We keep losing nearshore jobs because our burial gear needs a deep-water vessel. I want our own wheeled machine that drives along the sea bed over a cable that's already laid, and sinks it with water jets. We'd build four a year for our own crews. It must take cables up to 100 mm thick and get them 0.75 m down, at anything from 70 to 250 m/h, from the beach out to 10 m of water. The operator stays at the surface and has to see the cable. Expect stones. The surface lines will snag now and then, say 2 kN, and if it dies our winch drags it home by its leading end at 10 kN.

It has to work with what the crews own: a pump giving 220 m3/h at 10 bar through a DN150 PN16 flanged hose, a 140 bar, 6 l/min oil power pack, and a 24 V, 3 A umbilical. Anything electrical under water is IP68. Our slipway allows 5.2 m of width. On the workboat it gets a slot 3.3 m wide, 5.3 m long and 1.6 m high, and I don't want the wheels taken off for that. The boat's crane is good for 750 kg at that reach, with everything on it.

I'd like to stay near €60,000 each in parts and labour. The yard is a light-alloy fabricator: good welders, but no money for dedicated tooling at this volume, and its reamers stop at 25 mm. Crews service the thing on a beach, so keep it repairable with hand tools.

---

**What the cable and the trench ask for**

The cable is already on the bed, so the machine must straddle it. A single jet sword on the centre line would stand where the cable lies. I use two, with about 0.4 m between their inner sides, and the cable sinks between them. They trail from a pivot 410 mm above the bed and reach 1.33 m from it. At 60 degrees the tips are 1.33 × sin 60 + 0.02 − 0.41 = 0.76 m down, and at the full 68 degrees 0.84 m.

If sand slumps at 35 degrees, a 0.84 m trench opens about 1.2 m beyond each sword. The trailing wheels run only about 0.4 m ahead of the deepest cut, so their inner edges stand 1.59 m from the centre line. The leading pair is wider still, 4.4 m between tyre middles, so the trailing pair rolls on fresh bed and not in its ruts.

**A frame that carries the water**

A ladder frame with separate water pipes would work, but two 3 m box beams of 120 x 6 mm add 44 kg and do nothing for the flow. I make the pipes the frame: two 200 x 6 mm tubes of 6061, 3 m long. At 10 bar their hoop stress is 1 × 188 / 12 = 16 MPa. The pair weighs 59 kg; in steel of the same wall it would be 170 kg, and the crane limit rules that out.

Water enters the right pipe, and a cross hose feeds the left one. Both run through elbows into a central crown, then down two 75 mm pipes to a feed block between the swords. The elbows turn 200 mm pipe on a 150 mm radius, too tight to bend, so elbows, crown and inlet tees are A356 sand castings on plain patterns. The sword heads are cast too, in 316. All these patterns and their core boxes are still dedicated tooling, for which the yard has no money, so that need is missed. Will the buyer pay for one set, or should I weld the pieces from mitred tube, with more seams to test, and the strength of crown and sword heads to work out again? Most of the rest of the frame is laser-cut 5083 plate, which keeps its strength beside a weld and needs no tooling.

**Getting from 4.7 m to the boat's slot**

Each wheel sits on a tapered box arm. Folding the arms upward, on level hinges along their top edge, would put the leading tyres at about 0.47 + 1.14 + 0.13 = 1.74 m with the frame at its working height, over the 1.6 m limit, and the crew would have to lift every wheel. Upright hinges fold them along the frame instead, and the width falls to 2.99 m.

The root joint has two upright pins, 204 mm apart: one is the hinge, the other the lock. A shimmed strip 74 mm above their middle closes under the wheel's load. With one wheel off the ground, a leading wheel carries half of 560 kg, 1.14 m out: 3.1 kN m. I rate the joint at 4. Each pin then pulls 4,000 / 0.074 / 2 = 27 kN, and each of its ends bends under 13.5 kN on a 34.5 mm lever. A 25 mm pin, the largest the yard can ream for, would see 304 MPa. A 30 mm pin sees 176, under soft 316's 205. The 35 mm bush seats are therefore bored on the mill, in the welded arm.

**Driving**

In water I estimate 4.2 kN of weight. Soft sand at 0.3 of that, plus 0.25 kN of jet drag, asks for 1.5 kN. At 250 m/h that is 105 W at the wheels, and the umbilical gives 72 W in all, so the wheels run on oil. A subsea valve pack would save hoses but needs its own sealed housing; the price aim keeps the spool valves at the surface. Three counterbalance valves ride on the machine.

Each wheel needs 1.5 × 0.255 / 4 = 96 N m straight ahead. Turning by driving the sides differently adds about 105 N m of scrub, at a side friction of 0.5. An 8 cm³ orbital motor through an 87:1 reducer gives 300 N m at 43 bar and 420 at its 60 bar relief, so under water grip gives out before torque does. The two motors of a side run in series on 2.1 l/min. Both sides and the ram together take 5.7 of the pack's 6 l/min.

The hub runs on two 40 mm taper rollers. With 2.75 kN on a wheel, and half of that sideways at the tread, the inner one carries about 16 kN, roughly a quarter of its static rating. A silicon carbide face seal keeps sand out, and a sprung compensator holds the hub's oil 0.3 bar above the sea, so any leak goes outward.

**Pushing swords into stony ground**

One 40 mm ram pushes both swords through a crosshead and two links. It gives 12.5 kN at 100 bar. Lifting, the rod side gives 6.4 kN on a lever of 179 mm near level and 141 mm at full depth: 1.15 and 0.90 kN m, against about 0.2 kN m of sword weight. At full depth the links lean 52 mm in 270, and at the 140 bar relief they push the crosshead sideways with 3.4 kN. On the bare rod, 264 mm below its gland, that is over 400 MPa. Two 25 mm slide bars take it instead.

When a tip meets a stone, the ram relieves at 17.5 × 0.184 / 1.33 = 2.4 kN where its lever is longest, and the sword rides up as long as the wheels grip. At the seam of head and tube, 910 mm from the tip, the 70 x 8 mm tube sees 101 MPa; beside the first blade nozzles I estimate 140. Welded 6061 keeps only 110, so the swords are 316. Each has eight 8 mm cutting jets, five rear jets that cancel part of their push, and a 12 mm tail jet. All of them together pass 220 m3/h at 10 bar with a flow coefficient of 0.9.

**Lifting, lines and eyes**

Two arches and a spine carry the lift eye over the centre of mass without slabs, and a second eye for the ballasted state. The surface lines are gripped at a strain eye on the leading arch. Two adjustable stays tie the trailing arch down to the brackets. Six steel slabs sit on three arms; the fourth, at the supply hose's corner, has none. Wheel hoses run through the arms, with a hanging bight at each root that the fold draws in. One camera looks ahead along the cable, one back between the swords. A sealed pod holds the sensor board.

**Building and servicing it**

The manifold is welded first. The bracket collars slide on before the tees close the pipe ends, and it is tested at 15 bar. Brackets, pedestals and pivot blocks follow, then the arches, pinned and bolted. Brackets, pedestals, the crown's ribs and the pivot blocks' struts are welded to a manifold already tested, so the 15 bar test is repeated, with water, after the last of these welds. Arms go on with their shims, then the wheel cartridges, ram and crosshead. The swords are built round the feed block on a trestle and jacked in as one unit. Pod, hoses, most anodes and ballast come last. On the beach, the cutting and tail nozzles unscrew with a spanner that hangs on the arch, and a hub comes out as a cartridge on six screws.

**Check against the brief**

- Depth 0.75 m: geometry met, 0.84 m; the cut in real soil is to be tested.
- Cable 100 mm: met, 0.4 m between the swords. Nothing guides it, so the operator steers by camera.
- 70 to 250 m/h: the drive is met, 58 to 288 m/h at 0.6 to 3 rpm; trenching at speed is to be tested, and so is turning on a dry beach. With the manifold full, about 10 kN in all, that takes 0.3 × 10,000 × 0.255 / 4 + 105 × 10 / 4.2 = 441 N m a wheel, over the relief's 420, so the crew must drain it first.
- 10 m of water and IP68: the hub seals are rated for 5 bar against 1; the pod is to be tested immersed, and the cameras, lamps, sensors and connectors must be bought with an IP68 rating for 10 m.
- Seeing the cable: met in clear water, except a strip hidden behind the cross hose; in water clouded by the jets, to be tested.
- Working width 5.2 m: met, 4.67 m over the hubs.
- Boat slot: met, 2.99 m wide, 4.8 m long, 1.4 m high. Folded, it needs trestles, which may hold its tyres 0.2 m off the deck at most, and it is too wide for an ordinary road load.
- Crane limit 750 kg with everything on: missed until the slabs are thinner. I estimate 560 kg dry, perhaps 645, with all six slabs. The tyres are filled with water so that they don't float, and that adds about 120 kg: up to 765 kg, even with the manifold drained. Until it is weighed, the slabs, about 137 kg, go aboard separately. To stay on for the lift they must be thinner than 30 mm, at the cost of some grip. At 25 mm I get 765 − 137 × 5 / 30 = 742 kg, too close for an estimate, so the weighing must set their thickness, and with it the clip holes in their pins, the room for fingers between their handles and the place of the second lift eye. The model below doesn't have thinner slabs yet; they and the choice between patterns and mitred tube are among the points that hold up its release.
- Snag 2 kN: to be tested. If the long stay takes it all, 5.3 kN over an M12 thread's 84 mm² is only 63 MPa, but the 6 mm arch walls under the stay's lug and the strain eye need a pull test.
- Winch 10 kN: met for a straight pull, even on a single tow eye. At 12 mm, like the other cheeks, the plate behind it would see about 97 MPa of 125. That is a factor of 1.3, where rope gear usually gets 1.5, so this plate is 15 mm: 97 × (12 / 15)² = 62 MPa. A slanting pull on one eye is to be tested.
- Stones: the swords' strength is met by calculation, 140 MPa of welded 316's 205 and 75 of 110 in their 6061 necks, if their seams are welded through the full 8 mm wall. Riding up at 60 degrees takes about 2.2 kN of drag at a tip, which is as much as the tyres can grip, and driving in soft sand already uses 1.5 of that, so the wheels slip first and the operator must then raise the swords. Whether the slip is noticed in clouded water is to be tested; if it isn't, the ram needs a pressure sensor that shows the stone. To ride up unaided, the ram would have to relieve at about 140 × 0.7 / 2.2 = 45 bar. With the swords' weight, that holds them down with 12.5 × 0.45 × 0.141 + 0.2 × cos 68 = 0.9 kN m at full depth. If sand blocks the rear jets, the 16 cutting jets, 95 N each and on average 0.89 m from the pivot, push up with 1.4, so the relief stays at 140 bar.
- Pump, power pack and umbilical: oil flow and supply are met; the pod, cameras and lamps draw 28 W of the 72. The machine's inlet flange fits, but the short hose drawn on it ends in a coupling, and must get a DN150 PN16 flange there to take the crews' hose. Water enters each sword at 13 m/s, a velocity head of 0.9 bar, so the nozzles get less than 10 bar; to be tested.
- Hand-tool service: met for nozzles, hubs, arms and ballast.
- No dedicated tooling: missed, since the castings need patterns and core boxes; the choice between these and mitred tube is open.
- €60,000: not costed; parts and hours must be priced before release. Surface valves, plain plate, few castings and stainless only where it is needed serve it.

Two more points stay open. With the manifold full above the waterline, a wheel off the ground and the motors at their peak, I estimate 258 MPa in the root pins, so they are cold-drawn bar, good for about 450 at this size. That load is above the 4 kN m I rated, and the welds of knuckles and gussets have yet to be worked out for it. And the hose bights hang 0.19 m above the bed, lower than the frame between the wheels, where a stone can tear them. They need a guard or a higher loop, which isn't in the model yet.

design.py (build123d, millimetres) builds the pieces and their assembly, and ends with product, the parts list, where each made piece names the folder of its shop programs. Its other words: bodies: what moves as one, the first standing still; joins: how the copies of a body hold; joints: a tree, each at 0 in the pose drawn; stops: copies that meet at the end of a range; loops: pins that close a linkage; rolls: how it runs on the floor; cables: drawn only; order: each copy with the way it comes from, and how far; show: about six seconds of the product at work; along: threaded on before the wire is fixed; bends: pressed aside as the other moves; digs: goes into the ground; yearly: how many are made in a year; spec: the ratings, loads, sizes and flows of such a product; drives: what moves each axis; tools: tool points with their payload. Part 1 of 5:

FILE: design.py
"""Wheeled shallow-water jet trencher. The swords trail toward -y ("near"); the machine works toward +y."""
import math
from dataclasses import dataclass

from build123d import *


# Plate and fits. The welded plate is marine 5083-H111, which welding doesn't soften; the wire is 5183
# Weld beads aren't drawn, nor the routed or tumbled breaks of cut edges
THIN, PLATE, THICK, HEAVY = 6, 8, 12, 20
COPE, FIT_UP = 0.1, 0.5  # gap of a plate that is coped to a pipe, and play of a loose fit
END_PLAY = 0.5
WELD_ROOM = 2  # left between a welded seat and what is fitted to it, and filled with shims where it bears
WEEP_D = 10  # drain at the low point of a flooded box
SLIP = 0.1  # comes off a spigot
RUNNING = 0.25  # play of a pin in an acetal bush
PRESS = 0.1  # interference of an acetal bush; each is also held endwise, by its neighbours, a barb or screws
LEAD = 1  # lead-in chamfer
PIN_D = 20  # link and slab pins
EDGE_BREAK = 0.4  # routed round the long plates that a hand meets, before they are welded
LAND, BEVEL = 3, 3  # weld preparation of a cast pipe end
GASKET_T, GASKET_GAP = 2, 1.6  # rubber sheet, and what the flange bolts squeeze it to
PORT_THREAD, PORT_PITCH, PORT_DEPTH = 14, 1.5, 12  # gauge, vent and drain ports

# Manifold
PIPE_D, PIPE_WALL, PIPE_LENGTH = 200, 6, 3000
PIPE_X, PIPE_Z = 610, 500
CAST_WALL, CAST_FILLET = 8, 8
CROWN_WALL, CROWN_TAPER = 14, 24  # the ram pulls on this wall through the ribs; it tapers to the elbows' at the welding ends
CROWN_Y = 70
RISE, BEND_R = 30, 150
ELBOW_TAIL, ELBOW_LEG = 10, 230
SADDLE, DIP, DIP_R = 65, 25, 120
SPIGOT_D, SPIGOT_X, SPIGOT_DROP = 75, 55, 125
GAUGE_X, GAUGE_DROP, GAUGE_BOSS_D, GAUGE_BOSS_L = 195, 86, 30, 28
INLET_D, INLET_HALF, INLET_BRANCH = 168, 150, 140
INLET_FLANGE_D, INLET_CIRCLE, INLET_HOLE, INLET_BOLTS = 285, 240, 22, 8  # EN 1092 DN150 PN16
HOSE_D, HOSE_BORE = 190, 152
NIPPLE_D, NIPPLE_BORE, NIPPLE_L = 160, 146, 75
SUPPLY_STRAIGHT, SUPPLY_R, SUPPLY_DROOP, SUPPLY_TAIL = 80, 600, 32, 190
VENT_Y, DRAIN_Y = 2480, 1000
OIL_D, RAM_HOSE_D, WHIP_D, LEAD_D, PICKUP_LEAD_D = 14, 12, 10, 7, 4
PIPE_STRAPS, POST_STRAPS = (1250, 1800, 2350), (105, 200)
BIGHT_L, LEAD_BIGHT_L, BIGHT_DROP = 230, 100, 180  # 200 mm of slack at each arm, whose fold draws 170 at most
BOSS_D, BOSS_H, BOSS_HOLE = 36, 20, 25

# Cowl, ribs and post
COWL_T, COWL_WRAP, COWL_SKIRT = 4, 60, 44
COWL_FOOT, COWL_TOP = 740, 380  # widths
COWL_NOTCH, COWL_NOTCH_FROM = 134, 18  # width, and angle above the front
RIB_X, RIB_NOSE, RIB_CHIN, RIB_TOP, RIB_HEEL = 55, -67, 760, 812, 660
POST_Y, POST_D = -95, 50
POST_PLATE_W, POST_PLATE_FRONT, POST_PLATE_BACK = 130, 40, 225
SOCKET_D, SOCKET_H = 60, 58
GUSSET_FOOT, BACK_GUSSET_FOOT, GUSSET_H = 33, 175, 55
RAM_BORE, RAM_ROD, RAM_STROKE, RAM_OUT = 40, 28, 200, 12
RAM_NOSE_D, RAM_NOSE, RAM_BARREL, RAM_SPIGOT, PISTON = 40, 90, 250, 40, 25
RAM_STUD, RAM_STUD_L = 20, 28  # ISO 4395 rod end M20x1.5
RAM_PORTS = ((155, 20), (205, 228))  # angle and height of the rod-side and cap-side elbows
RAM_PORT_R = 38
SLIDE_D, SLIDE_L, SLIDE_X, SLIDE_BACK = 25, 370, 30, 38  # two bars behind the rod take the links' side thrust
SLIDE_BUSH_D, SLIDE_BUSH_L, SLIDE_BARB, SLIDE_WALL, SLIDE_FOOT_R = 30, 46, 0.4, 5, 25
MAST_WALL, MAST_LENGTH = 5, 220
MAST_BOLT_AT, LAMP_AT, CAMERA_UP = 20, 85, 25
VIEW_TILT = 25  # of cameras and lamps, from plumb: those on the mast look back between the swords
POLE_X, POLE_L, POLE_LAMP_AT = 130, 135, 40  # those under the far arch, beside the surface lines, look ahead along the cable
CAP_D, CAP_H, CAP_PLUG = 58, 14, 25

# Arches
ARCH_Y, FAR_ARCH_Y = 650, 2650
ARCH_H, FAR_ARCH_H = 670, 590
ARCH_HALF, ARCH_BOX, ARCH_LEAN, ARCH_R = 632, 120, 14, 190
FOOT_Z = 640  # top of a pedestal
FOOT_IN, FOOT_OUT, FOOT_LENGTH = 495, 655, 195
FOOT_BOLTS, FOOT_BOLT_Y = (520, 565), 150
ARCH_VENT, FLOOD_D = 8, 80  # an arch floods by its feet and vents at its top
LASHING_HOLE, LASHING_HOLE_AT = 16, 95  # through each leg of the near arch, above its foot
PEDESTAL_IN, PEDESTAL_OUT, PEDESTAL_FRONT = 490, 700, 42
SADDLE_TOP, SADDLE_FOOT, SADDLE_LOW, SADDLES_AT = 180, 230, 510, (-15, 115, 185)
FOOT_KNUCKLE_D, FOOT_KNUCKLE_L, FOOT_KNUCKLE_X, FOOT_KNUCKLE_PITCH = 30, 55, 585, 57
FOOT_PIN_D, FOOT_PIN_STEM, FOOT_PIN_COLLAR, KNOB_D = 16, 60, 6, 50
SPINE_BOX, SPINE_WALL = 100, 8
LIFT_HOLE, LIFT_EYE_AT = 34, 700  # over the centre of mass without slabs
TRIM_EYE_AT, TRIM_HOLE, TRIM_RIM, TRIM_R = 620, (111, 25), 20, 40  # over the centre of mass with three arms ballasted
HANGERS_AT, HANGER_D, HANGER_DROP, HANGER_R = (300, 1000, 1600), 8, 150, 40  # the surface lines' way under the spine
LUG_T, LUG_H, LUG_FOOT, LUG_R, LUG_HOLE = 10, 32, 44, 17, 13
STAY_D, LONG_ROD, SHORT_ROD, ROD_THREAD = 12, 365, 190, 45
SLEEVE_D, SLEEVE_LENGTH, SLEEVE_THREAD = 22, 300, 32
STAY_FOOT_AT, SHORT_STAY_TOP, LONG_STAY_TOP = 62, (505, 1045), (-90, 30)  # x and z on the right leg; x and y under the top
ROD_END_LENGTH, ROD_END_W, ROD_END_THREAD = 50, 16, 20
SPANNER_X, SPANNER_Z, SPANNER_LENGTH, SPANNER_EYE, ROPE_D, CORD_D = 127, 1050, 225, 26, 10, 5
HOOK_D, HOOK_R, HOOK_BEND, HOOK_TIP = 8, 20, 125, 30
PAD_Z, PAD_T, PAD_IN, PAD_OUT, PAD_LENGTH = 900, 15, 45, 105, 320
VALVES = ((-110, 0), (-10, 180), (90, 180))  # along the leg, and the way of the outlets: ram, left and right wheels
VALVE_L, VALVE_W, VALVE_H, VALVE_SCREWS, VALVE_PORTS = 76, 76, 36, 56, 45  # ISO 7241 couplers, 35 over the sleeve, fit side by side
UMBILICAL_AT, RECEPTACLE_D, RECEPTACLE_SHELL, RECEPTACLE_BOOT = (85, -60), 20, 28, 45

# Arms and their root brackets
ROOT_Z, TIP_Z = 387, 275
ARM_W, ROOT_H, TIP_H = 150, 160, 95
KNUCKLE_D, KNUCKLE_V, ARM_KNUCKLE_L, BRACKET_KNUCKLE_L = 50, 102, 89, 32
KNUCKLE_GUSSET_L, BRACKET_GUSSETS_AT, ARM_GUSSETS_AT = 55, 60, 33
BULKHEAD_AT, BULKHEAD_T, BULKHEAD_SLOT, BULKHEAD_SNIPE = 47, 4, (110, 80), 12  # inside each arm, behind the gussets' toes
ROOT_PIN_D, ROOT_BUSH_D, ROOT_BUSH_L, BUSH_FLANGE = 30, 35, 30, 3
ROOT_PIN_L, ROOT_PIN_POINT, HINGE_HEAD_D, HINGE_HEAD, HINGE_CLIP_HOLE, CLIP_AT = 180, 4, 44, 8, 8, 165  # ISO 2341
HINGE_GRIP_D, HINGE_GRIP_UP, HINGE_GRIP_R, HINGE_GRIP_BEND, HINGE_GRIP_TAIL = 14, 4, 21, 82, 62  # on the near arms' hinge pins
LOCK_PIN_UP, HANDLE_D, HANDLE_UP, HANDLE_R, HANDLE_BEND, HANDLE_TAIL = 12, 20, 48, 45, 55, 32
REST_PIN_D, CLIP_WIRE, CLIP_HOLE = 6, 4, 5
LOCK_HOLE = ROOT_PIN_D + 1  # room for the welds' pull; the abutment's shims take up the play
ABUTMENT, ABUTMENT_Z = (120, 12), 74  # along the root plate's top edge, in line with the tops of arm and bracket, where the wheel's load closes the joint
ABUTMENT_SCREWS, ABUTMENT_SCREW_Z, ABUTMENT_EAR = 50, 57, 15  # its two ears face holes in the root plate, and so don't bear
HOSE_SLOT, GROMMET_WALL, GROMMET_LIP = (110, 64), 4, 1.5
FOLD = 90
NEAR_BRACKET_L, NEAR_BRACKET_RISE, NEAR_KNEE, NEAR_KEEL, NEAR_HORN = 430, 11, 170, -45, 43
FAR_BRACKET_L = 565
COLLAR_R, COLLAR_BLEND, COLLAR_NOOK = 125, 120, 12  # far cheeks and near rear cheeks close round the side pipe, and keep it round under an arm's moment
STOP_FOOT, STOP_REACH = 95, 146
FOLD_LUG_AT, FOLD_LUG_Z, FOLD_LUG_H, FOLD_LUG_R = 90, 42, 35, 28  # takes the lock pin when the arm is folded
NEAR_ANODES, FAR_ANODES = ((-135, 0),), ((-190, -20), (-275, -20))
ARM_ANODE_AT, ARM_WEEP_AT, SWORD_ANODE_X = 180, 20, 36  # from an arm's tip, and on the crosspiece
TOW_EYE_AT, TOW_PLATE = (-95, -30), 15  # the far rear cheek is thicker than the others, since the winch pulls square on it
TIP_T, TIP_W, TIP_UP, TIP_DOWN, TIP_HOLE, FITTINGS_UP = 10, 184, 92, 74, 58, 20

# Ballast
SLAB_L, SLAB_W, SLAB_T, SLAB_PAD_T, SLAB_PINS, SLAB_HOLE = 400, 240, 30, 6, 304, 22
SLAB_PIN_L, SLAB_STUD, SLAB_STUD_L = 185, 12, 20
SLAB_STACKS = (2, 3, 4, 5)  # a pin has a clip hole for each
SLAB_OVER = 2  # room under a clip for each slab: plate rolled 1.3 over (EN 10029 A), its paint and its bow
GRIP_D, GRIP_W, GRIP_OUT, GRIP_R = 12, 170, 62, 24
STRIP_W, STRIP_BOSS_D = 20, 40  # a rib under the arm's top, with a boss for each slab pin

# Wheels; along an axle, sizes count outward from the tyre's middle
TYRE_D, TYRE_W, TREAD_R, TREAD_DEPTH, TREAD_BLOCKS = 510, 260, 500, 7, 30
TREAD_GROOVES = (-62, -21, 21, 62)
RIM_D, RIM_W, RIM_LIP, RIM_WELL, RIM_T, BEAD_GRIP = 254, 200, 14, 17, 5, 3
STUD_CIRCLE, WHEEL_PILOT, WHEEL_FACE = 100, 60, 107  # 4 x M12 on 100
CAN_D, CAN_BORE, CAN_FROM, CAN_TO, CAN_FLANGE = 132, 120, -145, 5, 22
HUB_D, HUB_CIRCLE, HUB_SCREWS = 165, 147, 6
MOTOR_SQUARE, MOTOR_CORNERS, MOTOR_PILOT, MOTOR_CIRCLE = 82, 99, 44.5, 82.5  # SAE four-bolt motor flange
MOTOR_LENGTH, PLATE_FROM, PLATE_RECESS = 143, 2, 3
GEAR_D, GEAR_L, MOTOR_D, RELIEF_D, RELIEF_L = 116, 66, 63, 76, 25  # gear case, motor and relief block
MOTOR_GASKET_T, MOTOR_GASKET_GAP = 0.8, 0.71  # free and screwed down; it shuts pilot and screw holes against the flooded can
SHAFT_D, SHAFT_L, SPLINE_BORE, SPLINE_W, SPLINES = 25.4, 45, 21.6, 6.35, 6  # SAE J499 spline, 1 inch 6B
FITTING_GAP, FITTING_L = 30, 32
HOUSING_FROM, HOUSING_FLANGE, HOUSING_TO, HOUSING_NOSE = 13, 42, 93, 96
HOUSING_PILOT, HOUSING_ROOM, PLATE_SPIGOT = 112, 100, 8
BEARING_BORE, BEARING_D, BEARING_W, CUP_W = 40, 68, 19, 14.5  # ISO 355 32008
CUP_FIT, CONE_FIT = 0.04, 0.02  # interference of the seats: P7, and m6 for the outer cone; the inner one slides on h6 and is clamped
INNER_BEARING, OUTER_BEARING = 32, 75  # back faces of the cones
SPACER_D = 46  # clears the cages
SEAL_BORE, SEAL_D, SEAT_BORE, SEAL_W, SEAL_AT = 50, 80, 66, 7, 76  # face seal; the outer cone passes through its seat
BELLOWS_D, BELLOWS_GRIP, LABYRINTH = 58, 1.2, 0.5  # the seal's rubber on the axle, and the gap before it
AXLE_FROM, AXLE_FLANGE_D, AXLE_FLANGE_T, AXLE_TO = 12, 124, 13, 115
PLUG_D, PLUG_SHANK, PLUG_THREAD, PLUG_ROOM = 30, 16, 20, 28  # the compensator's port, DIN 3852 M30x1.5
# A hub's oil swells by 5.5 cm3 from -5 to 50 C. The compensator takes 10, and keeps the oil 0.3 bar over the sea, so that the seal can only weep outward.
COMPENSATOR_HEX, COMPENSATOR_H, OIL_WAY_D = 46, 20, 3
WHEEL_STUD_L, STUD_KNURL, STUD_BITE, STUD_HEAD, STUD_SINK = 35, 12.5, 0.08, (17.5, 4), (18, 4.5)  # pressed in from behind, the head under flush
LOCKNUT_D, LOCKNUT_W, FINE_PITCH = 58, 11, 1.5  # KMK 8
PICKUP_AT, PICKUP_D = 27, 8
HUB_TIE_AT, CAN_TIE_AT, LEAD_HOLE_AT, LEAD_HOLE, LEAD_BORE = -12, -66, -95, 25, 20  # a pickup's lead is tied down, and its plug goes in through the can

# Swords; along a sword, sizes count from the pivot
PIVOT_Z, PITCH, DEEPEST = 410, 4, 68
SWORD_X, TOE_IN = 225, 1.2
EYE_D, EYE_L, EYE_BORE, NECK_FROM = 120, 110, 90, 48
PIVOT_D, PIVOT_BORE, PIVOT_HEAD_D, PIVOT_BUSH_L = 80, 62, 98, 25
PIVOT_FLANGE_D, PIVOT_SCREWS = 128, 80
PIVOT_BUSH_FLANGE, BUSH_CIRCLE, BUSH_SCREWS, BUSH_SINK = 8, 105, 6, (10, 3.5)  # the screws' heads lie under the thrust face
FEED_L, FEED_W, FEED_SEAT_D, FEED_SEAT_L = 280, 100, 75, 20  # the block that feeds both pivot pins and holds them in line
FEED_FLANGE_L, FEED_BOLTS = 236, (208, 72)
WATER_PORT_W, WATER_PORT_FLOOR = 56, 12
TONGUE_L, TONGUE_UP, TONGUE_DOWN, TONGUE_BOLTS = 48, 8, 20, 44
BLOCK_T, BLOCK_FRONT, BLOCK_STEP, BLOCK_BACK, BLOCK_UP, BLOCK_DOWN = 50, 40, 52, 140, 36, 70
BRACE_D, BRACE_WALL, BRACE_Z, BRACE_BACK, BRACE_LANDS = 60, 5, 380, 96, -305
STRUT_D, STRUT_LEAN, STRUT_X = 28, 17, 306
# The cable runs between the swords' round inner sides, and nothing else but the wheels reaches down to the bed.
# When the ram relieves, one tip on a stone bears 2.4 kN: 105 MPa in the seams and 140 beside the first nozzles, of the 205 at which welded 316 yields,
# and 75 MPa in the neck, of welded 6061's 110.
SWORD_D, SWORD_WALL, BLADE_D, BLADE_WALL, STONE_PUSH = 70, 8, 50, 8, 2420
SEAM_LAND, SEAM_BEVEL = 1.5, 5  # 75 degree vees, TIG welded through the wall and dressed flush
NECK_D, NECK_WALL, NECK_BEAD = 80, 12, 11  # the bead is the room for its fillet weld
FLANGE_AT = 240
HEAD_FLANGE_D, HEAD_CIRCLE, HEAD_HOLE = 185, 145, 18  # EN 1092 DN65 PN16
HEAD_L, HEAD_NECK, JOG_R, JOG_BEND, JOG_ROLL, HEAD_RIB = 160, 25, 85, 44, 25, 10
TUBE_L, CONE_L, BLADE_L, TIP_L, TIP_D, TIP_SHOULDER = 350, 150, 370, 40, 30, 17
TUBE_JETS, CONE_JET, BLADE_JETS, JET_INWARD = (80, 190, 300), 62, (55, 150, 245, 340), 25
TUBE_REAR_JETS, CONE_REAR_JET, BLADE_REAR_JETS, REAR_JET_L = (135, 245), 110, (100, 200), 8  # flush in the back, they cancel five of the eight cutting jets
JET_THREAD, JET_BORE, JET_HEX, JET_HEAD, JET_SHANK = 14, 8, 18, 7, 18
TAIL_JET_THREAD, TAIL_JET_BORE, TAIL_JET_HEX, TAIL_JET_SHANK = 20, 12, 22, 24
JET_BOSS_D, JET_BOSS_H, JET_BOSS_HOLE = 22, 10, 18
CROSSPIECE_H, CROSSPIECE_HALF, CROSSPIECE_R = 110, 200, 3
CROSSPIECE_T = 30  # it is twisted when one sword alone meets a stone
LEVER_AT, LEVER_UP, LEVER_R = 176, 51, 26
LINK_X, LINK_D, LINK_LENGTH, LINK_END, LINK_FLAT, LINK_FLAT_L, LINK_HOLE = 110, 40, 275, 24, 24, 60, 24
CROSSHEAD_T, CROSSHEAD_UP, CROSSHEAD_FOOT, CROSSHEAD_TOP = 40, 62, 130, 34

# Electronics pod
POD_Y, POD_Z, POD_D, POD_BORE, POD_LENGTH, POD_FLOOR = 265, 680, 100, 84, 165, 8
POD_FLANGE_D, POD_FLANGE_T, POD_CIRCLE, LID_SPIGOT = 135, 12, 118, 14
SOCKET_GRID, SOCKET_THREAD = (22, 40), 12
TRAY_T, TRAY_DROP, TRAY_FOOT, TRAY_LENGTH, TRAY_R, TRAY_SCREWS = 2, 11, 12, 134, 3, ((-11, 3), (11, 3))
BOARD_L, BOARD_W, BOARD_T, BOARD_HOLES, BOARD_AT, STANDOFF_H = 110, 60, 1.6, (100, 50), 76, 8
HEADER_ROWS, HEADER_PITCH, HEADER_H, WIRE_D, WIRE_HOLE, WIRE_HOLE_AT = (-40, -28), 16, 6, 3, 13, 15

BASE = (Align.CENTER, Align.CENTER, Align.MIN)
HANG = (Align.CENTER, Align.CENTER, Align.MAX)
X, Y, Z = Vector(1, 0, 0), Vector(0, 1, 0), Vector(0, 0, 1)


def sin(degrees):
    return math.sin(math.radians(degrees))


def cos(degrees):
    return math.cos(math.radians(degrees))


def tan(degrees):
    return math.tan(math.radians(degrees))


def at(origin, z=Z, x=None):
    """A place by its origin and the ways of its z and x."""
    return Location(Plane(origin, x_dir=x, z_dir=z))


def up(z):
    return Pos(0, 0, z)


def point(place, x=0, y=0, z=0):
    return (place * Pos(x, y, z)).position


def way(place, x=0, y=0, z=0):
    return point(place, x, y, z) - place.position


def across(v):
    return Vector(-v.X, v.Y, v.Z)


def sides(*places, flat=False):
    """The places on the right, then their twins on the left. A flat piece is turned over."""
    return [*places, *(at(across(p.position), across(way(p, z=-1 if flat else 1)), across(way(p, x=1))) for p in places)]


def reach(place, stop, y, z):
    """How far along its x a line of place runs until it meets the plane stop."""
    normal = way(stop, z=1)
    return (stop.position - point(place, 0, y, z)).dot(normal) / way(place, x=1).dot(normal)


def around(circle, count, start=0):
    return [Rot(0, 0, start + 360 * k / count) * Pos(circle / 2, 0, 0) for k in range(count)]


UPRIGHT, OVER = Rot(90, 0, 0), Rot(180, 0, 0)


@dataclass(frozen=True)
class Arm:
    """A right-hand arm."""

    root_at: tuple
    sweep: float
    wheel_at: tuple
    camber: float
    first_hole: float
    hole_pitch: float
    holes: tuple
    slab_at: float
    hinge_side: int

    @property
    def root(self):
        return Location((*self.root_at, ROOT_Z), (0, 0, -self.sweep))

    @property
    def wheel(self):
        height = TREAD_R - (TREAD_R - TYRE_D / 2) * cos(self.camber)
        return at((*self.wheel_at, height), (cos(self.camber), 0, sin(self.camber)), (-sin(self.camber), 0, cos(self.camber)))

    @property
    def tip(self):
        return self.wheel * Pos(0, 0, CAN_FROM - TIP_T)

    def slope(self, level):
        """Fall of the top (1), the middle (0) or the underside (-1), in degrees."""
        run = reach(self.root, self.tip, 0, TIP_Z - ROOT_Z) - THICK
        return math.degrees(math.atan2(ROOT_Z - TIP_Z + level * (ROOT_H - TIP_H) / 2, run))

    def face(self, level):
        return self.root * Pos(THICK, 0, level * ROOT_H / 2) * Rot(0, self.slope(level), 0)

    @property
    def ballast(self):
        return self.face(1) * Pos(self.slab_at, 0, 0)

    def from_tip(self, back):
        """A place on the underside's plate."""
        return Pos(round(reach(self.face(-1), self.tip, 0, 0)) - back, 0)

    @property
    def pins(self):
        """The hinge, then the lock."""
        return [self.root * Pos(0, side * KNUCKLE_V, 0) * Rot(0, 0, 90 - 90 * side) for side in (self.hinge_side, -self.hinge_side)]

    def gussets(self, toward, level):
        """Those of the arm (1) or of its bracket (-1): two at the hinge, then two at the lock."""
        hands = (self.hinge_side, -self.hinge_side)
        return [self.root * at((0, side * KNUCKLE_V, z), Z * side * toward, X * toward) for side in hands for z in (level, -level)]

    def pipe_at(self, y):
        return (PIPE_X - self.root_at[0] - y * sin(self.sweep)) / cos(self.sweep)


NEAR = Arm(root_at=(850, 260), sweep=20, wheel_at=(1722, 0), camber=5, first_hole=115, hole_pitch=156, holes=(72, 72, 70, 66, 48), slab_at=430, hinge_side=1)
FAR = Arm(root_at=(1057, 3100), sweep=0, wheel_at=(2200, 3100), camber=0, first_hole=93, hole_pitch=167, holes=(72, 72, 70, 70, 66, 48), slab_at=680, hinge_side=-1)

# Places that follow from the sizes
PIPE_R = PIPE_D / 2
PIPE_FROM = CROWN_Y + BEND_R + ELBOW_TAIL
INLET_Y = PIPE_FROM + PIPE_LENGTH + INLET_BRANCH
GASKET_AT = HEAVY - (GASKET_T - GASKET_GAP) / 2
INLET_GRIP = 2 * HEAVY + GASKET_GAP
HUMP = (DIP_R + BEND_R) * (1 - cos(DIP))
CROWN_TAIL = (PIPE_X - SADDLE - (DIP_R + BEND_R) * sin(DIP) - BEND_R * sin(RISE)) / cos(RISE) - BEND_R - ELBOW_LEG
CROWN_Z = PIPE_Z + (BEND_R + ELBOW_LEG + CROWN_TAIL) * sin(RISE) + BEND_R * (1 - cos(RISE)) - HUMP
COPE_R = PIPE_R + COPE
ARCH_Z = FOOT_Z + HEAVY
MOTOR_FACE = PLATE_FROM - MOTOR_GASKET_GAP
SPINE_RUN, SPINE_FALL = FAR_ARCH_Y - ARCH_Y - ARCH_BOX, ARCH_H - FAR_ARCH_H
SPINE_LENGTH, SPINE_MITRE = math.hypot(SPINE_RUN, SPINE_FALL), math.degrees(math.atan2(SPINE_FALL, SPINE_RUN))
SWIVEL_HALF = EYE_L / 2 + PIVOT_BUSH_FLANGE + END_PLAY
BLOCK_X = SWORD_X + SWIVEL_HALF + WELD_ROOM
SPIGOT_BORE = SPIGOT_D - 2 * CAST_WALL
FEED_FLANGE_Z = PIVOT_Z + FEED_W / 2 + GASKET_GAP
DOWN_PIPE_L = CROWN_Z - SPIGOT_DROP - FEED_FLANGE_Z - HEAVY
PIVOT_FACE = FEED_L / 2 - SWORD_X
JOINT_PLATE = THICK - WELD_ROOM
SPACER_L = OUTER_BEARING - INNER_BEARING - 2 * BEARING_W
JOG = 2 * JOG_R * (1 - cos(JOG_BEND))
HEAD_AT, CROSSPIECE_AT = FLANGE_AT + HEAVY + GASKET_GAP, FLANGE_AT - CROSSPIECE_T
CONE_SLOPE = math.degrees(math.atan2(SWORD_D - BLADE_D, 2 * CONE_L))
LINK_BUSH_L = LINK_FLAT + 2 * END_PLAY
YOKE_HALF = LINK_X - LINK_BUSH_L / 2 - END_PLAY
LINK_PIN_L = 2 * (LINK_X + END_PLAY) + LINK_BUSH_L
CARRIER = Location((0, CROWN_Y, PIVOT_Z), (PITCH, 0, 0))
LOWER_PIN = point(CARRIER, 0, -LEVER_AT, LEVER_UP)
UPPER_PIN = Vector(0, POST_Y, LOWER_PIN.Z + math.sqrt(LINK_LENGTH**2 - (POST_Y - LOWER_PIN.Y) ** 2))
RAM_Z = RIB_TOP + HEAVY + SOCKET_H
BRACE_FROM = Vector(BLOCK_X + BLOCK_T, CROWN_Y + BRACE_BACK, BRACE_Z)
BRACE_RUN = point(NEAR.root, BRACE_LANDS, -ARM_W / 2, BRACE_Z - ROOT_Z) - BRACE_FROM
BRACE_MITRES = (BRACE_RUN.get_angle(X), BRACE_RUN.get_angle(X) + NEAR.sweep - 90)
STRUT_LENGTH = ((PIPE_X - STRUT_X) * sin(RISE) + (PIPE_Z - PIVOT_Z - BLOCK_UP) * cos(RISE) - PIPE_R) / cos(RISE - STRUT_LEAN)
STRUT_MITRES = (STRUT_LEAN, STRUT_LEAN - RISE)
FOOT_PIN_GRIP = 2 * FOOT_KNUCKLE_PITCH + FOOT_KNUCKLE_L
SPANNER_HANG = (TAIL_JET_HEX + FIT_UP - HOOK_D) / 2 / cos(30) + HOOK_D / 2
HOOK_DROP = ARCH_Z + ARCH_H - ARCH_BOX - SPANNER_Z - SPANNER_HANG - math.sqrt((HOOK_R - HOOK_D / 2) ** 2 - (PLATE / 2) ** 2)
SLAB_CLIPS_AT = [SLAB_PAD_T + count * (SLAB_T + SLAB_OVER) + CLIP_HOLE / 2 for count in SLAB_STACKS]
HUB_HOLES, MOTOR_HOLES, STUD_HOLES = around(HUB_CIRCLE, HUB_SCREWS, 30), around(MOTOR_CIRCLE, 4, 45), around(STUD_CIRCLE, 4, 45)
INLET_HOLES, HEAD_HOLES = around(INLET_CIRCLE, INLET_BOLTS, 22.5), around(HEAD_CIRCLE, 4, 45)
POD_HOLES, LID_HOLES = around(POD_CIRCLE, 4, 45), around(POD_CIRCLE, 4)
FEED_HOLES, FEED_PORTS = GridLocations(*FEED_BOLTS, 2, 2).locations, around(2 * SPIGOT_X, 2)
FEED_TOP, FEED_ENDS = at((FEED_W / 2, 0, 0), X, Z), [turn * up(FEED_L / 2) for turn in (Location(), OVER)]  # on the feed block
PIVOT_HOLES = GridLocations(PIVOT_SCREWS, PIVOT_SCREWS, 2, 2).locations
EYE_ENDS, BUSH_HOLES = [turn * up(EYE_L / 2) for turn in (Location(), OVER)], around(BUSH_CIRCLE, BUSH_SCREWS, 30)
SLIDE_HOLES = [Pos(side * SLIDE_X, SLIDE_BACK) for side in (1, -1)]  # from the ram's axis
SLIDE_FEET = [Pos(0, POST_Y - CROWN_Y) * hole for hole in SLIDE_HOLES]  # on the feed flange
ABUTMENT_HOLES = [Pos(side * ABUTMENT_SCREWS / 2, ABUTMENT_SCREW_Z) for side in (1, -1)]
SWORD_ANODES = [Pos(side * SWORD_ANODE_X, 0) * OVER for side in (1, -1)]
CAN_WEEPS = [at((-CAN_D / 2, 0, z), -X) for z in (CAN_FROM + 2 * WEEP_D, CAN_TO - CAN_FLANGE - 2 * WEEP_D)]
SOCKET_HOLES = GridLocations(*SOCKET_GRID, 3, 2).locations
TONGUE_HOLES = [at((-TONGUE_DOWN, side * TONGUE_BOLTS / 2, BLOCK_X - SWORD_X + BLOCK_T / 2), -X) for side in (1, -1)]
BLOCK_HOLES = [at((side * TONGUE_BOLTS / 2, BLOCK_UP, 0), Y) for side in (1, -1)]
PIPE_PORTS = [at((PIPE_R, 0, VENT_Y - PIPE_FROM), X), at((-PIPE_R, 0, DRAIN_Y - PIPE_FROM), -X)]
PICKUP_SEAT, OIL_DRAIN = (at((side * HUB_D / 2, 0, PICKUP_AT), X * side) for side in (1, -1))
OIL_WAY, LEAD_PORT = at((SEAL_BORE / 2, 0, SEAL_AT + SEAL_W / 2), X), at((CAN_D / 2, 0, LEAD_HOLE_AT), X)
STUD_SEATS = [up(WHEEL_FACE - AXLE_FLANGE_T) * hole * OVER for hole in STUD_HOLES]
VIEW_HOLES = [at((0, POST_D / 2, CAMERA_UP), Y), at((-POST_D / 2, 0, 0), -X)]  # for a camera and its lamp
MAST_HOLES = [at((0, POST_D / 2, MAST_BOLT_AT), Y), *(up(LAMP_AT) * hole for hole in VIEW_HOLES)]
POLE_HOLES = [up(POLE_LAMP_AT) * hole for hole in VIEW_HOLES]
CAP_SCREW = at((0, POST_D / 2, -CAP_PLUG / 2), Y)
VALVE_PLACES = [Pos(0, y) * Rot(0, 0, turn) for y, turn in VALVES]
VALVE_HOLES = [valve * hole for valve in VALVE_PLACES for hole in around(VALVE_SCREWS, 2)]
BOARD_PLACE = at((BOARD_AT, STANDOFF_H - TRAY_DROP - TRAY_T / 2, 0), Y, X)  # on the tray
BOARD_SCREWS = GridLocations(*BOARD_HOLES, 2, 2).locations
HEADERS = [Pos(x, y * HEADER_PITCH) for y in (1, 0, -1) for x in HEADER_ROWS]  # on the board, one for each socket
WIRE_HOLES = [at((WIRE_HOLE_AT, TRAY_T / 2 - TRAY_DROP, z * SOCKET_GRID[0]), Y) for z in (-1, 0, 1)]


def jet_roll(side):
    """Turns a sword's tubes so that its nozzles look down and inward in turn."""
    return Rot(0, 0, -side * JET_INWARD / 2)


def jet_seats(diameter, stations, first, slope=0):
    """Nozzle seats along -x of a sword's tube, to one side and the other in turn."""
    return [Rot(0, 0, first * (-1) ** k * JET_INWARD / 2) * at((-diameter / 2, 0, s), (-cos(slope), 0, sin(slope)), Y) for k, s in enumerate(stations)]


def rear_seats(diameter, stations, slope=0):
    """Seats along +x, opposite the middle of the cutting nozzles' fan."""
    return [at((diameter / 2 - s * tan(slope), 0, s), (cos(slope), 0, sin(slope)), Y) for s in stations]


TUBE_SEATS, BLADE_SEATS = jet_seats(SWORD_D, TUBE_JETS, 1), jet_seats(BLADE_D, BLADE_JETS, 1)
CONE_SEATS = jet_seats(SWORD_D - 2 * CONE_JET * tan(CONE_SLOPE), [CONE_JET], -1, CONE_SLOPE)
TUBE_REAR_SEATS, BLADE_REAR_SEATS = rear_seats(SWORD_D, TUBE_REAR_JETS), rear_seats(BLADE_D, BLADE_REAR_JETS)
CONE_REAR_SEATS = rear_seats(SWORD_D, [CONE_REAR_JET], CONE_SLOPE)


# ---------------------------------------------------------------- Sketches and shared shapes


def profile(*points):
    """Half section of a round piece, as (radius, z)."""
    return Face(Wire.make_polygon([(r, 0, z) for r, z in points]))


def outside(d, z0, z1, edge=LEAD):
    """A diameter with both edges broken, from z0 up to z1."""
    return [(d / 2 - edge, z0), (d / 2, z0 + edge), (d / 2, z1 - edge), (d / 2 - edge, z1)]


def inside(d, z0, z1, edge=LEAD):
    """A bore with a lead-in at both mouths, from z1 down to z0."""
    return [(d / 2 + edge, z1), (d / 2, z1 - edge), (d / 2, z0 + edge), (d / 2 + edge, z0)]


@dataclass(frozen=True)
class ORing:
    """A ring as sold, then its groove: diameter of the floor, width, and place along z."""

    bore: float
    cord: float
    floor: float
    width: float
    at: float

    def groove(self, d, side=1):
        low, high = side * self.at - self.width / 2, side * self.at + self.width / 2
        return [(d / 2, low), (self.floor / 2, low), (self.floor / 2, high), (d / 2, high)]


def stud(d, shoulder, tip, pitch):
    """A threaded end with its relief, from the shoulder to the axis at its tip."""
    step, root = math.copysign(1, tip - shoulder), d / 2 - 0.8 * pitch
    return [(root, shoulder), (root, shoulder + 2 * pitch * step), (d / 2, shoulder + 2 * pitch * step), (d / 2, tip - 0.8 * pitch * step), (root, tip), (0, tip)]


def ring(outer, inner, length, edge=LEAD):
    with BuildPart() as part:
        revolve(profile(*outside(outer, 0, length, edge), *inside(inner, 0, length, edge)), Axis.Z)
    return part.part


def swept(path, d):
    """A round bar along a path."""
    with BuildPart() as part:
        with BuildSketch(Plane(path @ 0, z_dir=path % 0)):
            Circle(d / 2)
        sweep(path=path)
    return part.part


def sawn(d, wall, length, mitres=(0, 0)):
    """Round bar (no wall) or tube along z; a mitre lifts its cut toward +x."""
    with BuildPart() as part:
        with BuildSketch(Plane.XY.offset(-d)):
            Circle(d / 2)
            if wall:
                Circle(d / 2 - wall, mode=Mode.SUBTRACT)
        extrude(amount=length + 2 * d)
        split(bisect_by=Plane((0, 0, 0), z_dir=(-sin(mitres[0]), 0, cos(mitres[0]))), keep=Keep.TOP)
        split(bisect_by=Plane((0, 0, length), z_dir=(-sin(mitres[1]), 0, cos(mitres[1]))), keep=Keep.BOTTOM)
    return part.part


def bent_strip(corners, radius, thickness, width):
    """A strip whose middle runs through the corners, bent to that radius; its width lies along z."""
    with BuildPart() as part:
        with BuildLine() as middle:
            FilletPolyline(*corners, radius=radius)
        with BuildSketch(Plane(Vector(corners[0]), x_dir=Z, z_dir=Vector(corners[1]) - Vector(corners[0]))):
            Rectangle(width, thickness)
        sweep(path=middle.wire())
    return part.part


def weld_bevel(d, wall=CAST_WALL, land=LAND, depth=BEVEL):
    """What is taken off a pipe's end, which looks along +z."""
    width = wall - land
    with BuildPart() as part:
        revolve(profile((d / 2 - 2 * width, depth), (d / 2 + width, -2 * depth), (d / 2 + width, depth)), Axis.Z)
    return part.part


def flange(d, bore, holes, hole, thickness=HEAVY):
    with BuildPart() as part:
        with BuildSketch():
            Circle(d / 2)
            if bore:
                Circle(bore / 2, mode=Mode.SUBTRACT)
            with Locations(*holes):
                Circle(hole / 2, mode=Mode.SUBTRACT)
        extrude(amount=thickness)
    return part.part


def tangent_point(start, radius, side):
    """Where a line from start touches a circle about the origin."""
    return start.normalized().rotate(Axis.Z, side * math.degrees(math.acos(radius / start.length))) * radius


def eye_plate(foot, height, radius, hole, thickness, lean=0):
    """A lug that stands on y = 0."""
    with BuildPart() as part:
        centre = Vector(lean, height)
        heels = [Vector(side * foot / 2, 0) for side in (1, -1)]
        touch = [centre + tangent_point(heel - centre, radius, side) for side, heel in zip((1, -1), heels)]
        with BuildSketch():
            with BuildLine():
                Polyline(touch[1], heels[1], heels[0], touch[0])
                ThreePointArc(touch[0], centre + Y * radius, touch[1])
            make_face()
            with Locations(centre):
                Circle(hole / 2, mode=Mode.SUBTRACT)
        extrude(amount=thickness / 2, both=True)
    return part.part


# ---------------------------------------------------------------- Manifold


def elbow_path():
    with BuildLine() as path:
        tail = Line((0, BEND_R + ELBOW_TAIL), (0, BEND_R))
        bend = JernArc(tail @ 1, tail % 1, BEND_R, 90)
        Line(bend @ 1, (BEND_R + ELBOW_LEG, 0))
    return path.wire()


def cast_pipe(path, d):  # these bends are too tight to bend from tube, so they are cast
    with BuildPart() as part:
        add(swept(path, d))
        add(swept(path, d - 2 * CAST_WALL), mode=Mode.SUBTRACT)
        with Locations(at(path @ 0, -(path % 0)), at(path @ 1, path % 1)):
            add(weld_bevel(d), mode=Mode.SUBTRACT)
    return part.part


def make_elbow():
    return cast_pipe(elbow_path(), PIPE_D)


def crown_path():
    with BuildLine() as path:
        dip = JernArc((SADDLE, 0), X, DIP_R, DIP)
        hump = JernArc(dip @ 1, dip % 1, BEND_R, -DIP - RISE)
        Line(hump @ 1, hump @ 1 + (hump % 1) * CROWN_TAIL)
        mirror(about=Plane.YZ)
        Line((-SADDLE, 0), (SADDLE, 0))
    return path.wire()


def crown_body(d, spigot):
    with BuildPart() as part:
        add(swept(crown_path(), d))
        with Locations(*(at((side * SPIGOT_X, 0, 0), -Y) for side in (1, -1))):
            Cylinder(spigot / 2, SPIGOT_DROP, align=BASE)
        fillet(part.edges(Select.NEW), CAST_FILLET / 2)
    return part.part


def crown_room():
    path = crown_path()
    with BuildPart() as part:
        add(crown_body(PIPE_D - 2 * CROWN_WALL, SPIGOT_BORE))
        with Locations(at(path @ 0, path % 0), at(path @ 1, -(path % 1))):
            Cone(PIPE_R - CAST_WALL, PIPE_R - CROWN_WALL, CROWN_TAPER, align=BASE)
    return part.part


def make_crown(tapped=True):
    """The centre junction: both branches run over a hump into it, and two stubs for the down pipes hang under it."""
    path = crown_path()
    with BuildPart() as part:
        add(crown_body(PIPE_D, SPIGOT_D))
        with Locations(at((GAUGE_X, -GAUGE_DROP, 0), Y)):
            Cylinder(GAUGE_BOSS_D / 2, GAUGE_BOSS_L, align=BASE)
            fillet(part.edges(Select.NEW), CAST_FILLET / 2)
            if tapped:
                Cylinder(PORT_THREAD / 2, GAUGE_BOSS_L, align=BASE, mode=Mode.SUBTRACT)
        add(crown_room(), mode=Mode.SUBTRACT)
        with Locations(at(path @ 0, -(path % 0)), at(path @ 1, path % 1)):
            add(weld_bevel(PIPE_D), mode=Mode.SUBTRACT)
        with Locations(*(at((side * SPIGOT_X, -SPIGOT_DROP, 0), -Y) for side in (1, -1))):
            add(weld_bevel(SPIGOT_D), mode=Mode.SUBTRACT)
    return part.part


def make_down_pipe():
    return sawn(SPIGOT_D, CAST_WALL, DOWN_PIPE_L)


def feed_face():
    with BuildSketch() as face:
        RectangleRounded(FEED_FLANGE_L, FEED_W, 10)
        with Locations(*FEED_PORTS):
            Circle(SPIGOT_BORE / 2, mode=Mode.SUBTRACT)
        with Locations(*FEED_HOLES):
            Circle(13.5 / 2, mode=Mode.SUBTRACT)
    return face.sketch


def make_feed_flange():
    """The feed block hangs under it. Its tongue holds the slide bars' feet, in holes that are spotted through the crosshead."""
    with BuildPart() as part:
        with BuildSketch() as plan:
            add(feed_face())
            with Locations((0, -FEED_W / 2)):
                Rectangle(2 * (SLIDE_X + SLIDE_FOOT_R), SLIDE_FOOT_R - SLIDE_FEET[0].position.Y - FEED_W / 2, align=(Align.CENTER, Align.MAX))
            fillet(plan.vertices().filter_by(lambda v: abs(v.X) < FEED_BOLTS[0] / 3 and v.Y < -FEED_BOLTS[1] / 2), 20)
            with Locations(*SLIDE_FEET):
                Circle(SLIDE_D / 2, mode=Mode.SUBTRACT)
        extrude(amount=HEAVY)
    return part.part


def make_feed_gasket():
    with BuildPart() as part:
        extrude(feed_face(), GASKET_T)
    return part.part


def make_side_pipe():
    with BuildPart() as part:
        add(sawn(PIPE_D, PIPE_WALL, PIPE_LENGTH))
        with Locations(*PIPE_PORTS):
            Hole(BOSS_HOLE / 2, 2 * PIPE_WALL)
    return part.part


def tee_body(wall):
    r = PIPE_R - wall
    with BuildPart() as part:
        with BuildSketch():
            with BuildLine():
                Polyline((r, 0), (r, -INLET_BRANCH), (0, -INLET_BRANCH), (0, r))
                RadiusArc((0, r), (r, 0), r)
            make_face()
        revolve(axis=Axis.Y)
        Cylinder(INLET_D / 2 - wall, 2 * INLET_HALF, rotation=(0, 90, 0))
        fillet(part.edges(Select.NEW), CAST_FILLET + wall)
    return part.part


def make_inlet_tee():
    with BuildPart() as part:
        add(tee_body(0))
        add(tee_body(CAST_WALL), mode=Mode.SUBTRACT)
        with Locations(at((0, -INLET_BRANCH, 0), -Y)):
            add(weld_bevel(PIPE_D), mode=Mode.SUBTRACT)
        with Locations(*(at(X * side * INLET_HALF, X * side) for side in (1, -1))):
            add(weld_bevel(INLET_D), mode=Mode.SUBTRACT)
    return part.part


def make_inlet_flange():
    return flange(INLET_FLANGE_D, INLET_D - 2 * CAST_WALL, INLET_HOLES, INLET_HOLE)


def make_blank_flange():  # shuts the flushing port
    return flange(INLET_FLANGE_D, 0, INLET_HOLES, INLET_HOLE)


def make_inlet_gasket():
    return flange(INLET_FLANGE_D, HOSE_BORE, INLET_HOLES, INLET_HOLE, GASKET_T)


def boss(d, height, hole, wall, thread):
    """A tapped boss whose nose locates it in a pipe's wall."""
    nose = hole / 2 - SLIP
    with BuildPart() as part:
        revolve(profile((nose - 0.5, -wall), (nose, 0.5 - wall), (nose, 0), *outside(d, 0, height), (thread / 2, height), (thread / 2, -wall)), Axis.Z)
    return part.part


def make_port_boss():
    return boss(BOSS_D, BOSS_H, BOSS_HOLE, PIPE_WALL, PORT_THREAD)


def cowl_width(run):
    """Width of the cowl so far up from its lower edge."""
    return COWL_FOOT - (COWL_FOOT - COWL_TOP) * run / (COWL_SKIRT + math.radians(COWL_WRAP) * (COPE_R + COWL_T / 2))

def make_cowl():
    """A trapezium rolled about z, its skirt at +x."""
    middle = COPE_R + COWL_T / 2
    with BuildPart() as part:
        revolve(profile((COPE_R, -COWL_FOOT / 2), (COPE_R + COWL_T, -COWL_FOOT / 2), (COPE_R + COWL_T, COWL_FOOT / 2), (COPE_R, COWL_FOOT / 2)), Axis.Z, COWL_WRAP)
        for angle in range(-5, COWL_WRAP + 6, 10):
            with BuildSketch(Plane.XZ.rotated((0, 0, angle))):
                with Locations((middle, 0)):
                    Rectangle(4 * COWL_T, cowl_width(COWL_SKIRT + math.radians(angle) * middle))
        loft(mode=Mode.INTERSECT)
        with BuildSketch(Plane.YZ.offset(COPE_R)):
            Polygon((-COWL_SKIRT, -COWL_FOOT / 2), (0, -cowl_width(COWL_SKIRT) / 2), (0, cowl_width(COWL_SKIRT) / 2), (-COWL_SKIRT, COWL_FOOT / 2), align=None)
        extrude(amount=COWL_T)
        with BuildSketch(Plane.XZ.rotated((0, 0, COWL_NOTCH_FROM))):
            with Locations((middle, 0)):
                Rectangle(4 * COWL_T, COWL_NOTCH)
        revolve(axis=Axis.Z, revolution_arc=COWL_WRAP, mode=Mode.SUBTRACT)
    return part.part


def make_rib():
    """Sits on the crown, and carries the post plate and the pod. Drawn about the pod's axis."""
    rim = POD_FLANGE_D / 2 + 4
    corners = [(RIB_NOSE, RIB_TOP), (RIB_NOSE, RIB_CHIN), (CROWN_Y, RIB_CHIN), (CROWN_Y, RIB_HEEL), (POD_Y, RIB_HEEL), (POD_Y + rim * sin(25), POD_Z + rim * cos(25)),
        (POST_Y + POST_PLATE_BACK + 10, RIB_TOP)]
    with BuildPart() as part:
        with BuildSketch():
            Polygon(*((y - POD_Y, z - POD_Z) for y, z in corners), align=None)
            Circle(rim)
            Circle(POD_D / 2 + FIT_UP, mode=Mode.SUBTRACT)
            with Locations((CROWN_Y - POD_Y, CROWN_Z - POD_Z)):
                Circle(COPE_R, mode=Mode.SUBTRACT)
            with Locations(*POD_HOLES):
                Circle(6 / 2, mode=Mode.SUBTRACT)
        extrude(amount=THICK / 2, both=True)
    return part.part


def make_post_plate():
    with BuildPart() as part:
        with BuildSketch() as plan:
            with Locations((0, -POST_PLATE_FRONT)):
                Rectangle(POST_PLATE_W, POST_PLATE_FRONT + POST_PLATE_BACK, align=(Align.CENTER, Align.MIN))
            fillet(plan.vertices().group_by(Axis.Y)[0], 34)
            Circle(RAM_NOSE_D / 2 + 1, mode=Mode.SUBTRACT)
            with Locations(*SLIDE_HOLES):
                Circle(13.5 / 2, mode=Mode.SUBTRACT)
        extrude(amount=HEAVY)
    return part.part


def make_post_socket():
    return ring(SOCKET_D, RAM_NOSE_D + FIT_UP, SOCKET_H)


def gusset(foot):
    with BuildPart() as part:
        with BuildSketch():
            Polygon((0, 0), (foot, 0), (foot, 5), (3, GUSSET_H), (0, GUSSET_H), align=None)
        extrude(amount=PLATE / 2, both=True)
    return part.part


def make_side_gusset():
    return gusset(GUSSET_FOOT)


def make_back_gusset():
    return gusset(BACK_GUSSET_FOOT)


def make_mast():
    with BuildPart() as part:
        add(sawn(POST_D, MAST_WALL, MAST_LENGTH))
        with Locations(*MAST_HOLES):
            Hole(9 / 2, POST_D)
        with Locations(up(MAST_LENGTH) * CAP_SCREW):
            Hole(6.6 / 2, 2 * MAST_WALL)
    return part.part


def make_camera_pole():
    with BuildPart() as part:
        add(sawn(POST_D, MAST_WALL, POLE_L))
        with Locations(*POLE_HOLES):
            Hole(9 / 2, POST_D)
        with Locations(OVER * CAP_SCREW):
            Hole(6.6 / 2, 2 * MAST_WALL)
    return part.part


def make_mast_cap():
    plug = (POST_D - FIT_UP) / 2 - MAST_WALL
    with BuildPart() as part:
        revolve(profile((0, -CAP_PLUG), (plug - LEAD, -CAP_PLUG), (plug, 3 * LEAD - CAP_PLUG), (plug, 0), (CAP_D / 2, 0), (CAP_D / 2, CAP_H), (0, CAP_H)), Axis.Z)
        fillet(part.edges().filter_by(GeomType.CIRCLE).sort_by(Axis.Z)[-1], 8)
        Hole(6 / 2)  # lets the mast flood
        with Locations(CAP_SCREW):
            Hole(6 / 2)
    return part.part


def make_brace():
    return sawn(BRACE_D, BRACE_WALL, BRACE_RUN.length, BRACE_MITRES)


def make_strut():
    return sawn(STRUT_D, 0, STRUT_LENGTH, STRUT_MITRES)


def make_pivot_block():
    """Takes a pivot pin's tongue from below, on a shim."""
    seat = TONGUE_UP + WELD_ROOM
    with BuildPart() as part:
        with BuildSketch() as side:
            Polygon((-BLOCK_FRONT, seat), (BLOCK_STEP, seat), (BLOCK_STEP, -BLOCK_DOWN), (BLOCK_BACK, -BLOCK_DOWN), (BLOCK_BACK, BLOCK_UP),
                (-BLOCK_FRONT, BLOCK_UP), align=None)
            fillet(side.vertices().filter_by(lambda v: v.X > 0), 10)
            fillet(side.vertices().group_by(Axis.X)[0].sort_by(Axis.Y)[-1], 8)
        extrude(amount=BLOCK_T / 2, both=True)
        with Locations(*BLOCK_HOLES):
            Hole(12 / 2, BLOCK_UP)
    return part.part


# ---------------------------------------------------------------- Arches and stays


def arch_corners(height, inset, lift=0):
    """The line that runs so far inside an arch's outer edge."""
    half, top = ARCH_HALF - inset / cos(ARCH_LEAN), height - inset
    right = [(half - z * tan(ARCH_LEAN), z) for z in (lift, top)]
    return right + [(-x, z) for x, z in reversed(right)]


def arch_face(height):
    with BuildPart() as part:
        with BuildSketch():
            with BuildLine():
                outer, inner = arch_corners(height, 0), arch_corners(height, ARCH_BOX)
                FilletPolyline(*outer, radius=ARCH_R)
                FilletPolyline(*inner, radius=ARCH_R - ARCH_BOX)
                Line(outer[0], inner[0])
                Line(outer[-1], inner[-1])
            make_face()
        extrude(amount=THIN / 2, both=True)
    return part.part


def strap(height, outer):
    inset = THIN / 2 if outer else ARCH_BOX - THIN / 2
    return dict(corners=arch_corners(height, inset, THIN / 2 * sin(ARCH_LEAN)), radius=ARCH_R - inset, thickness=THIN, width=ARCH_BOX - 2 * THIN)


def outer_strap(height):
    with BuildPart() as part:
        add(bent_strip(**strap(height, True)))
        with Locations(at((0, height, 0), Y)):
            Hole(ARCH_VENT / 2, THIN)
    return part.part


def make_near_arch_face():
    middle = arch_corners(ARCH_H, ARCH_BOX / 2, LASHING_HOLE_AT)
    with BuildPart() as part:
        add(arch_face(ARCH_H))
        with Locations(middle[0], middle[-1]):
            Hole(LASHING_HOLE / 2)
    return part.part


def make_far_arch_face():
    return arch_face(FAR_ARCH_H)


def make_near_outer_strap():
    return outer_strap(ARCH_H)


def make_near_inner_strap():
    return bent_strip(**strap(ARCH_H, False))


def make_far_outer_strap():
    return outer_strap(FAR_ARCH_H)


def make_far_inner_strap():
    return bent_strip(**strap(FAR_ARCH_H, False))


FOOT_HOLES = [Pos(x - PIPE_X, FOOT_BOLT_Y) for x in FOOT_BOLTS]
FLOOD_HOLE = Pos(ARCH_HALF - ARCH_BOX / 2 - PIPE_X, ARCH_BOX / 2)


def make_arch_foot():
    with BuildPart() as part:
        with BuildSketch() as plan:
            with Locations((FOOT_IN - PIPE_X, 0)):
                Rectangle(FOOT_OUT - FOOT_IN, FOOT_LENGTH, align=Align.MIN)
            fillet(plan.vertices(), 8)
            with Locations(*FOOT_HOLES):
                Circle(17.5 / 2, mode=Mode.SUBTRACT)
            with Locations(FLOOD_HOLE):
                Circle(FLOOD_D / 2, mode=Mode.SUBTRACT)
        extrude(amount=HEAVY / 2, both=True)
    return part.part


def make_pedestal_top():
    with BuildPart() as part:
        with BuildSketch() as plan:
            with Locations((PEDESTAL_IN - PIPE_X, -PEDESTAL_FRONT)):
                Rectangle(PEDESTAL_OUT - PEDESTAL_IN, PEDESTAL_FRONT + FOOT_LENGTH, align=Align.MIN)
            fillet(plan.vertices(), 10)
            with Locations(*FOOT_HOLES):
                Circle(16 / 2, mode=Mode.SUBTRACT)
            with Locations(FLOOD_HOLE):
                Circle(FLOOD_D / 2, mode=Mode.SUBTRACT)
        extrude(amount=HEAVY / 2, both=True)
    return part.part


def make_saddle():
    """Drawn about the side pipe's axis."""
    right = [(SADDLE_FOOT / 2, SADDLE_LOW - PIPE_Z), (SADDLE_TOP / 2, FOOT_Z - HEAVY - PIPE_Z)]
    with BuildPart() as part:
        with BuildSketch():
            Polygon(*right, *((-x, y) for x, y in reversed(right)), align=None)
            Circle(COPE_R, mode=Mode.SUBTRACT)
        extrude(amount=THICK / 2, both=True)
    return part.part


def make_foot_knuckle():
    return ring(FOOT_KNUCKLE_D, FOOT_PIN_D + RUNNING, FOOT_KNUCKLE_L)


def make_foot_pin():
    """Its collar bears at z = 0; the nut is at +z, the knob at -z."""
    r, stem = FOOT_PIN_D / 2, -FOOT_PIN_COLLAR - FOOT_PIN_STEM
    shoulder = FOOT_PIN_GRIP - 2
    with BuildPart() as part:
        revolve(profile(*reversed(stud(12, stem, stem - 20, 1.75)), (r, stem), (r, -FOOT_PIN_COLLAR), (r + 3, -FOOT_PIN_COLLAR), (r + 3, 0), (r, 0),
            (r, shoulder - LEAD), (r - LEAD, shoulder), *stud(12, shoulder, shoulder + 22, 1.75)), Axis.Z)
    return part.part


def make_spine():
    with BuildPart() as part:
        with BuildSketch(Plane.XY.offset(-SPINE_BOX)):
            RectangleRounded(SPINE_BOX, SPINE_BOX, 2 * SPINE_WALL)
            RectangleRounded(SPINE_BOX - 2 * SPINE_WALL, SPINE_BOX - 2 * SPINE_WALL, SPINE_WALL, mode=Mode.SUBTRACT)
        extrude(amount=SPINE_LENGTH + 2 * SPINE_BOX)
        cut = (-sin(SPINE_MITRE), 0, cos(SPINE_MITRE))
        split(bisect_by=Plane((0, 0, 0), z_dir=cut), keep=Keep.TOP)
        split(bisect_by=Plane((0, 0, SPINE_LENGTH), z_dir=cut), keep=Keep.BOTTOM)
        with Locations(*SPINE_VENTS):
            Hole(10 / 2, 2 * SPINE_WALL)
    return part.part


SPINE_VENTS = [at((-SPINE_BOX / 2, 0, SPINE_BOX), -X), at((SPINE_BOX / 2, 0, SPINE_RUN - SPINE_BOX), X)]


def make_lift_eye():
    return eye_plate(120, 55, 38, LIFT_HOLE, HEAVY)


def make_trim_eye():
    """A collar round the spine, with its ear toward the heavier side."""
    half, (out, high) = SPINE_BOX / 2 + TRIM_RIM, TRIM_HOLE
    with BuildPart() as part:
        with BuildSketch() as front:
            Polygon((-half, -half), (half, -half), (out + TRIM_R, high - TRIM_R), (out + TRIM_R, half), (-half, half), align=None)
            fillet(front.vertices(), 30)
            RectangleRounded(SPINE_BOX + FIT_UP, SPINE_BOX + FIT_UP, 2 * SPINE_WALL, mode=Mode.SUBTRACT)
            with Locations(TRIM_HOLE):
                Circle(LIFT_HOLE / 2, mode=Mode.SUBTRACT)
        extrude(amount=HEAVY / 2, both=True)
    return part.part


def make_strain_eye():  # the cable grips of the oil lines and the umbilical are shackled to it
    return eye_plate(ARCH_BOX - 2 * THIN, 45, 30, 22, THICK)


def make_line_hanger():
    half = (SPINE_BOX + HANGER_D) / 2
    with BuildLine() as path:
        FilletPolyline((0, -half), (HANGER_DROP, -half), (HANGER_DROP, half), (0, half), radius=HANGER_R)
    return swept(path.wire(), HANGER_D)


def make_tow_eye():
    return eye_plate(90, 40, 32, 26, HEAVY)


def make_lug():
    return eye_plate(LUG_FOOT, LUG_H, LUG_R, LUG_HOLE, LUG_T)


def stay_rod(length):
    with BuildPart() as part:
        revolve(profile((0, 0), *outside(STAY_D, 0, length), (0, length)), Axis.Z)
    return part.part


def make_long_stay_rod():
    return stay_rod(LONG_ROD)


def make_short_stay_rod():
    return stay_rod(SHORT_ROD)


def tapped_hole(d, depth, pitch):
    """A blind thread that opens at z = 0, with the drilled hole beyond it."""
    core, drilled = (d - pitch) / 2, depth + 3 * pitch
    with BuildPart() as part:
        revolve(profile((0, 0), (d / 2, 0), (d / 2, -depth), (core, -depth), (core, -drilled), (0, -drilled - 0.6 * core)), Axis.Z)
    return part.part


def make_stay_sleeve():
    """Both threads are right-hand: a stay is set to length with one eye unbolted, and locked by its four jam nuts."""
    with BuildPart() as part:
        revolve(profile((0, 0), *outside(SLEEVE_D, 0, SLEEVE_LENGTH), (0, SLEEVE_LENGTH)), Axis.Z)
        with Locations(OVER, Pos(0, 0, SLEEVE_LENGTH)):
            add(tapped_hole(STAY_D, SLEEVE_THREAD, 1.75), mode=Mode.SUBTRACT)
        with Locations(at((0, 0, SLEEVE_LENGTH / 2), X)):
            Hole(8 / 2)  # for a tommy bar
    return part.part


def make_valve_pad():
    with BuildPart() as part:
        with BuildSketch():
            with Locations(((PAD_OUT - PAD_IN) / 2, 0)):
                RectangleRounded(PAD_IN + PAD_OUT, PAD_LENGTH, 20)
            with Locations(*VALVE_HOLES):
                Circle(8 / 2, mode=Mode.SUBTRACT)
            with Locations(UMBILICAL_AT):
                Circle((RECEPTACLE_D + FIT_UP) / 2, mode=Mode.SUBTRACT)
        extrude(amount=PAD_T)
    return part.part
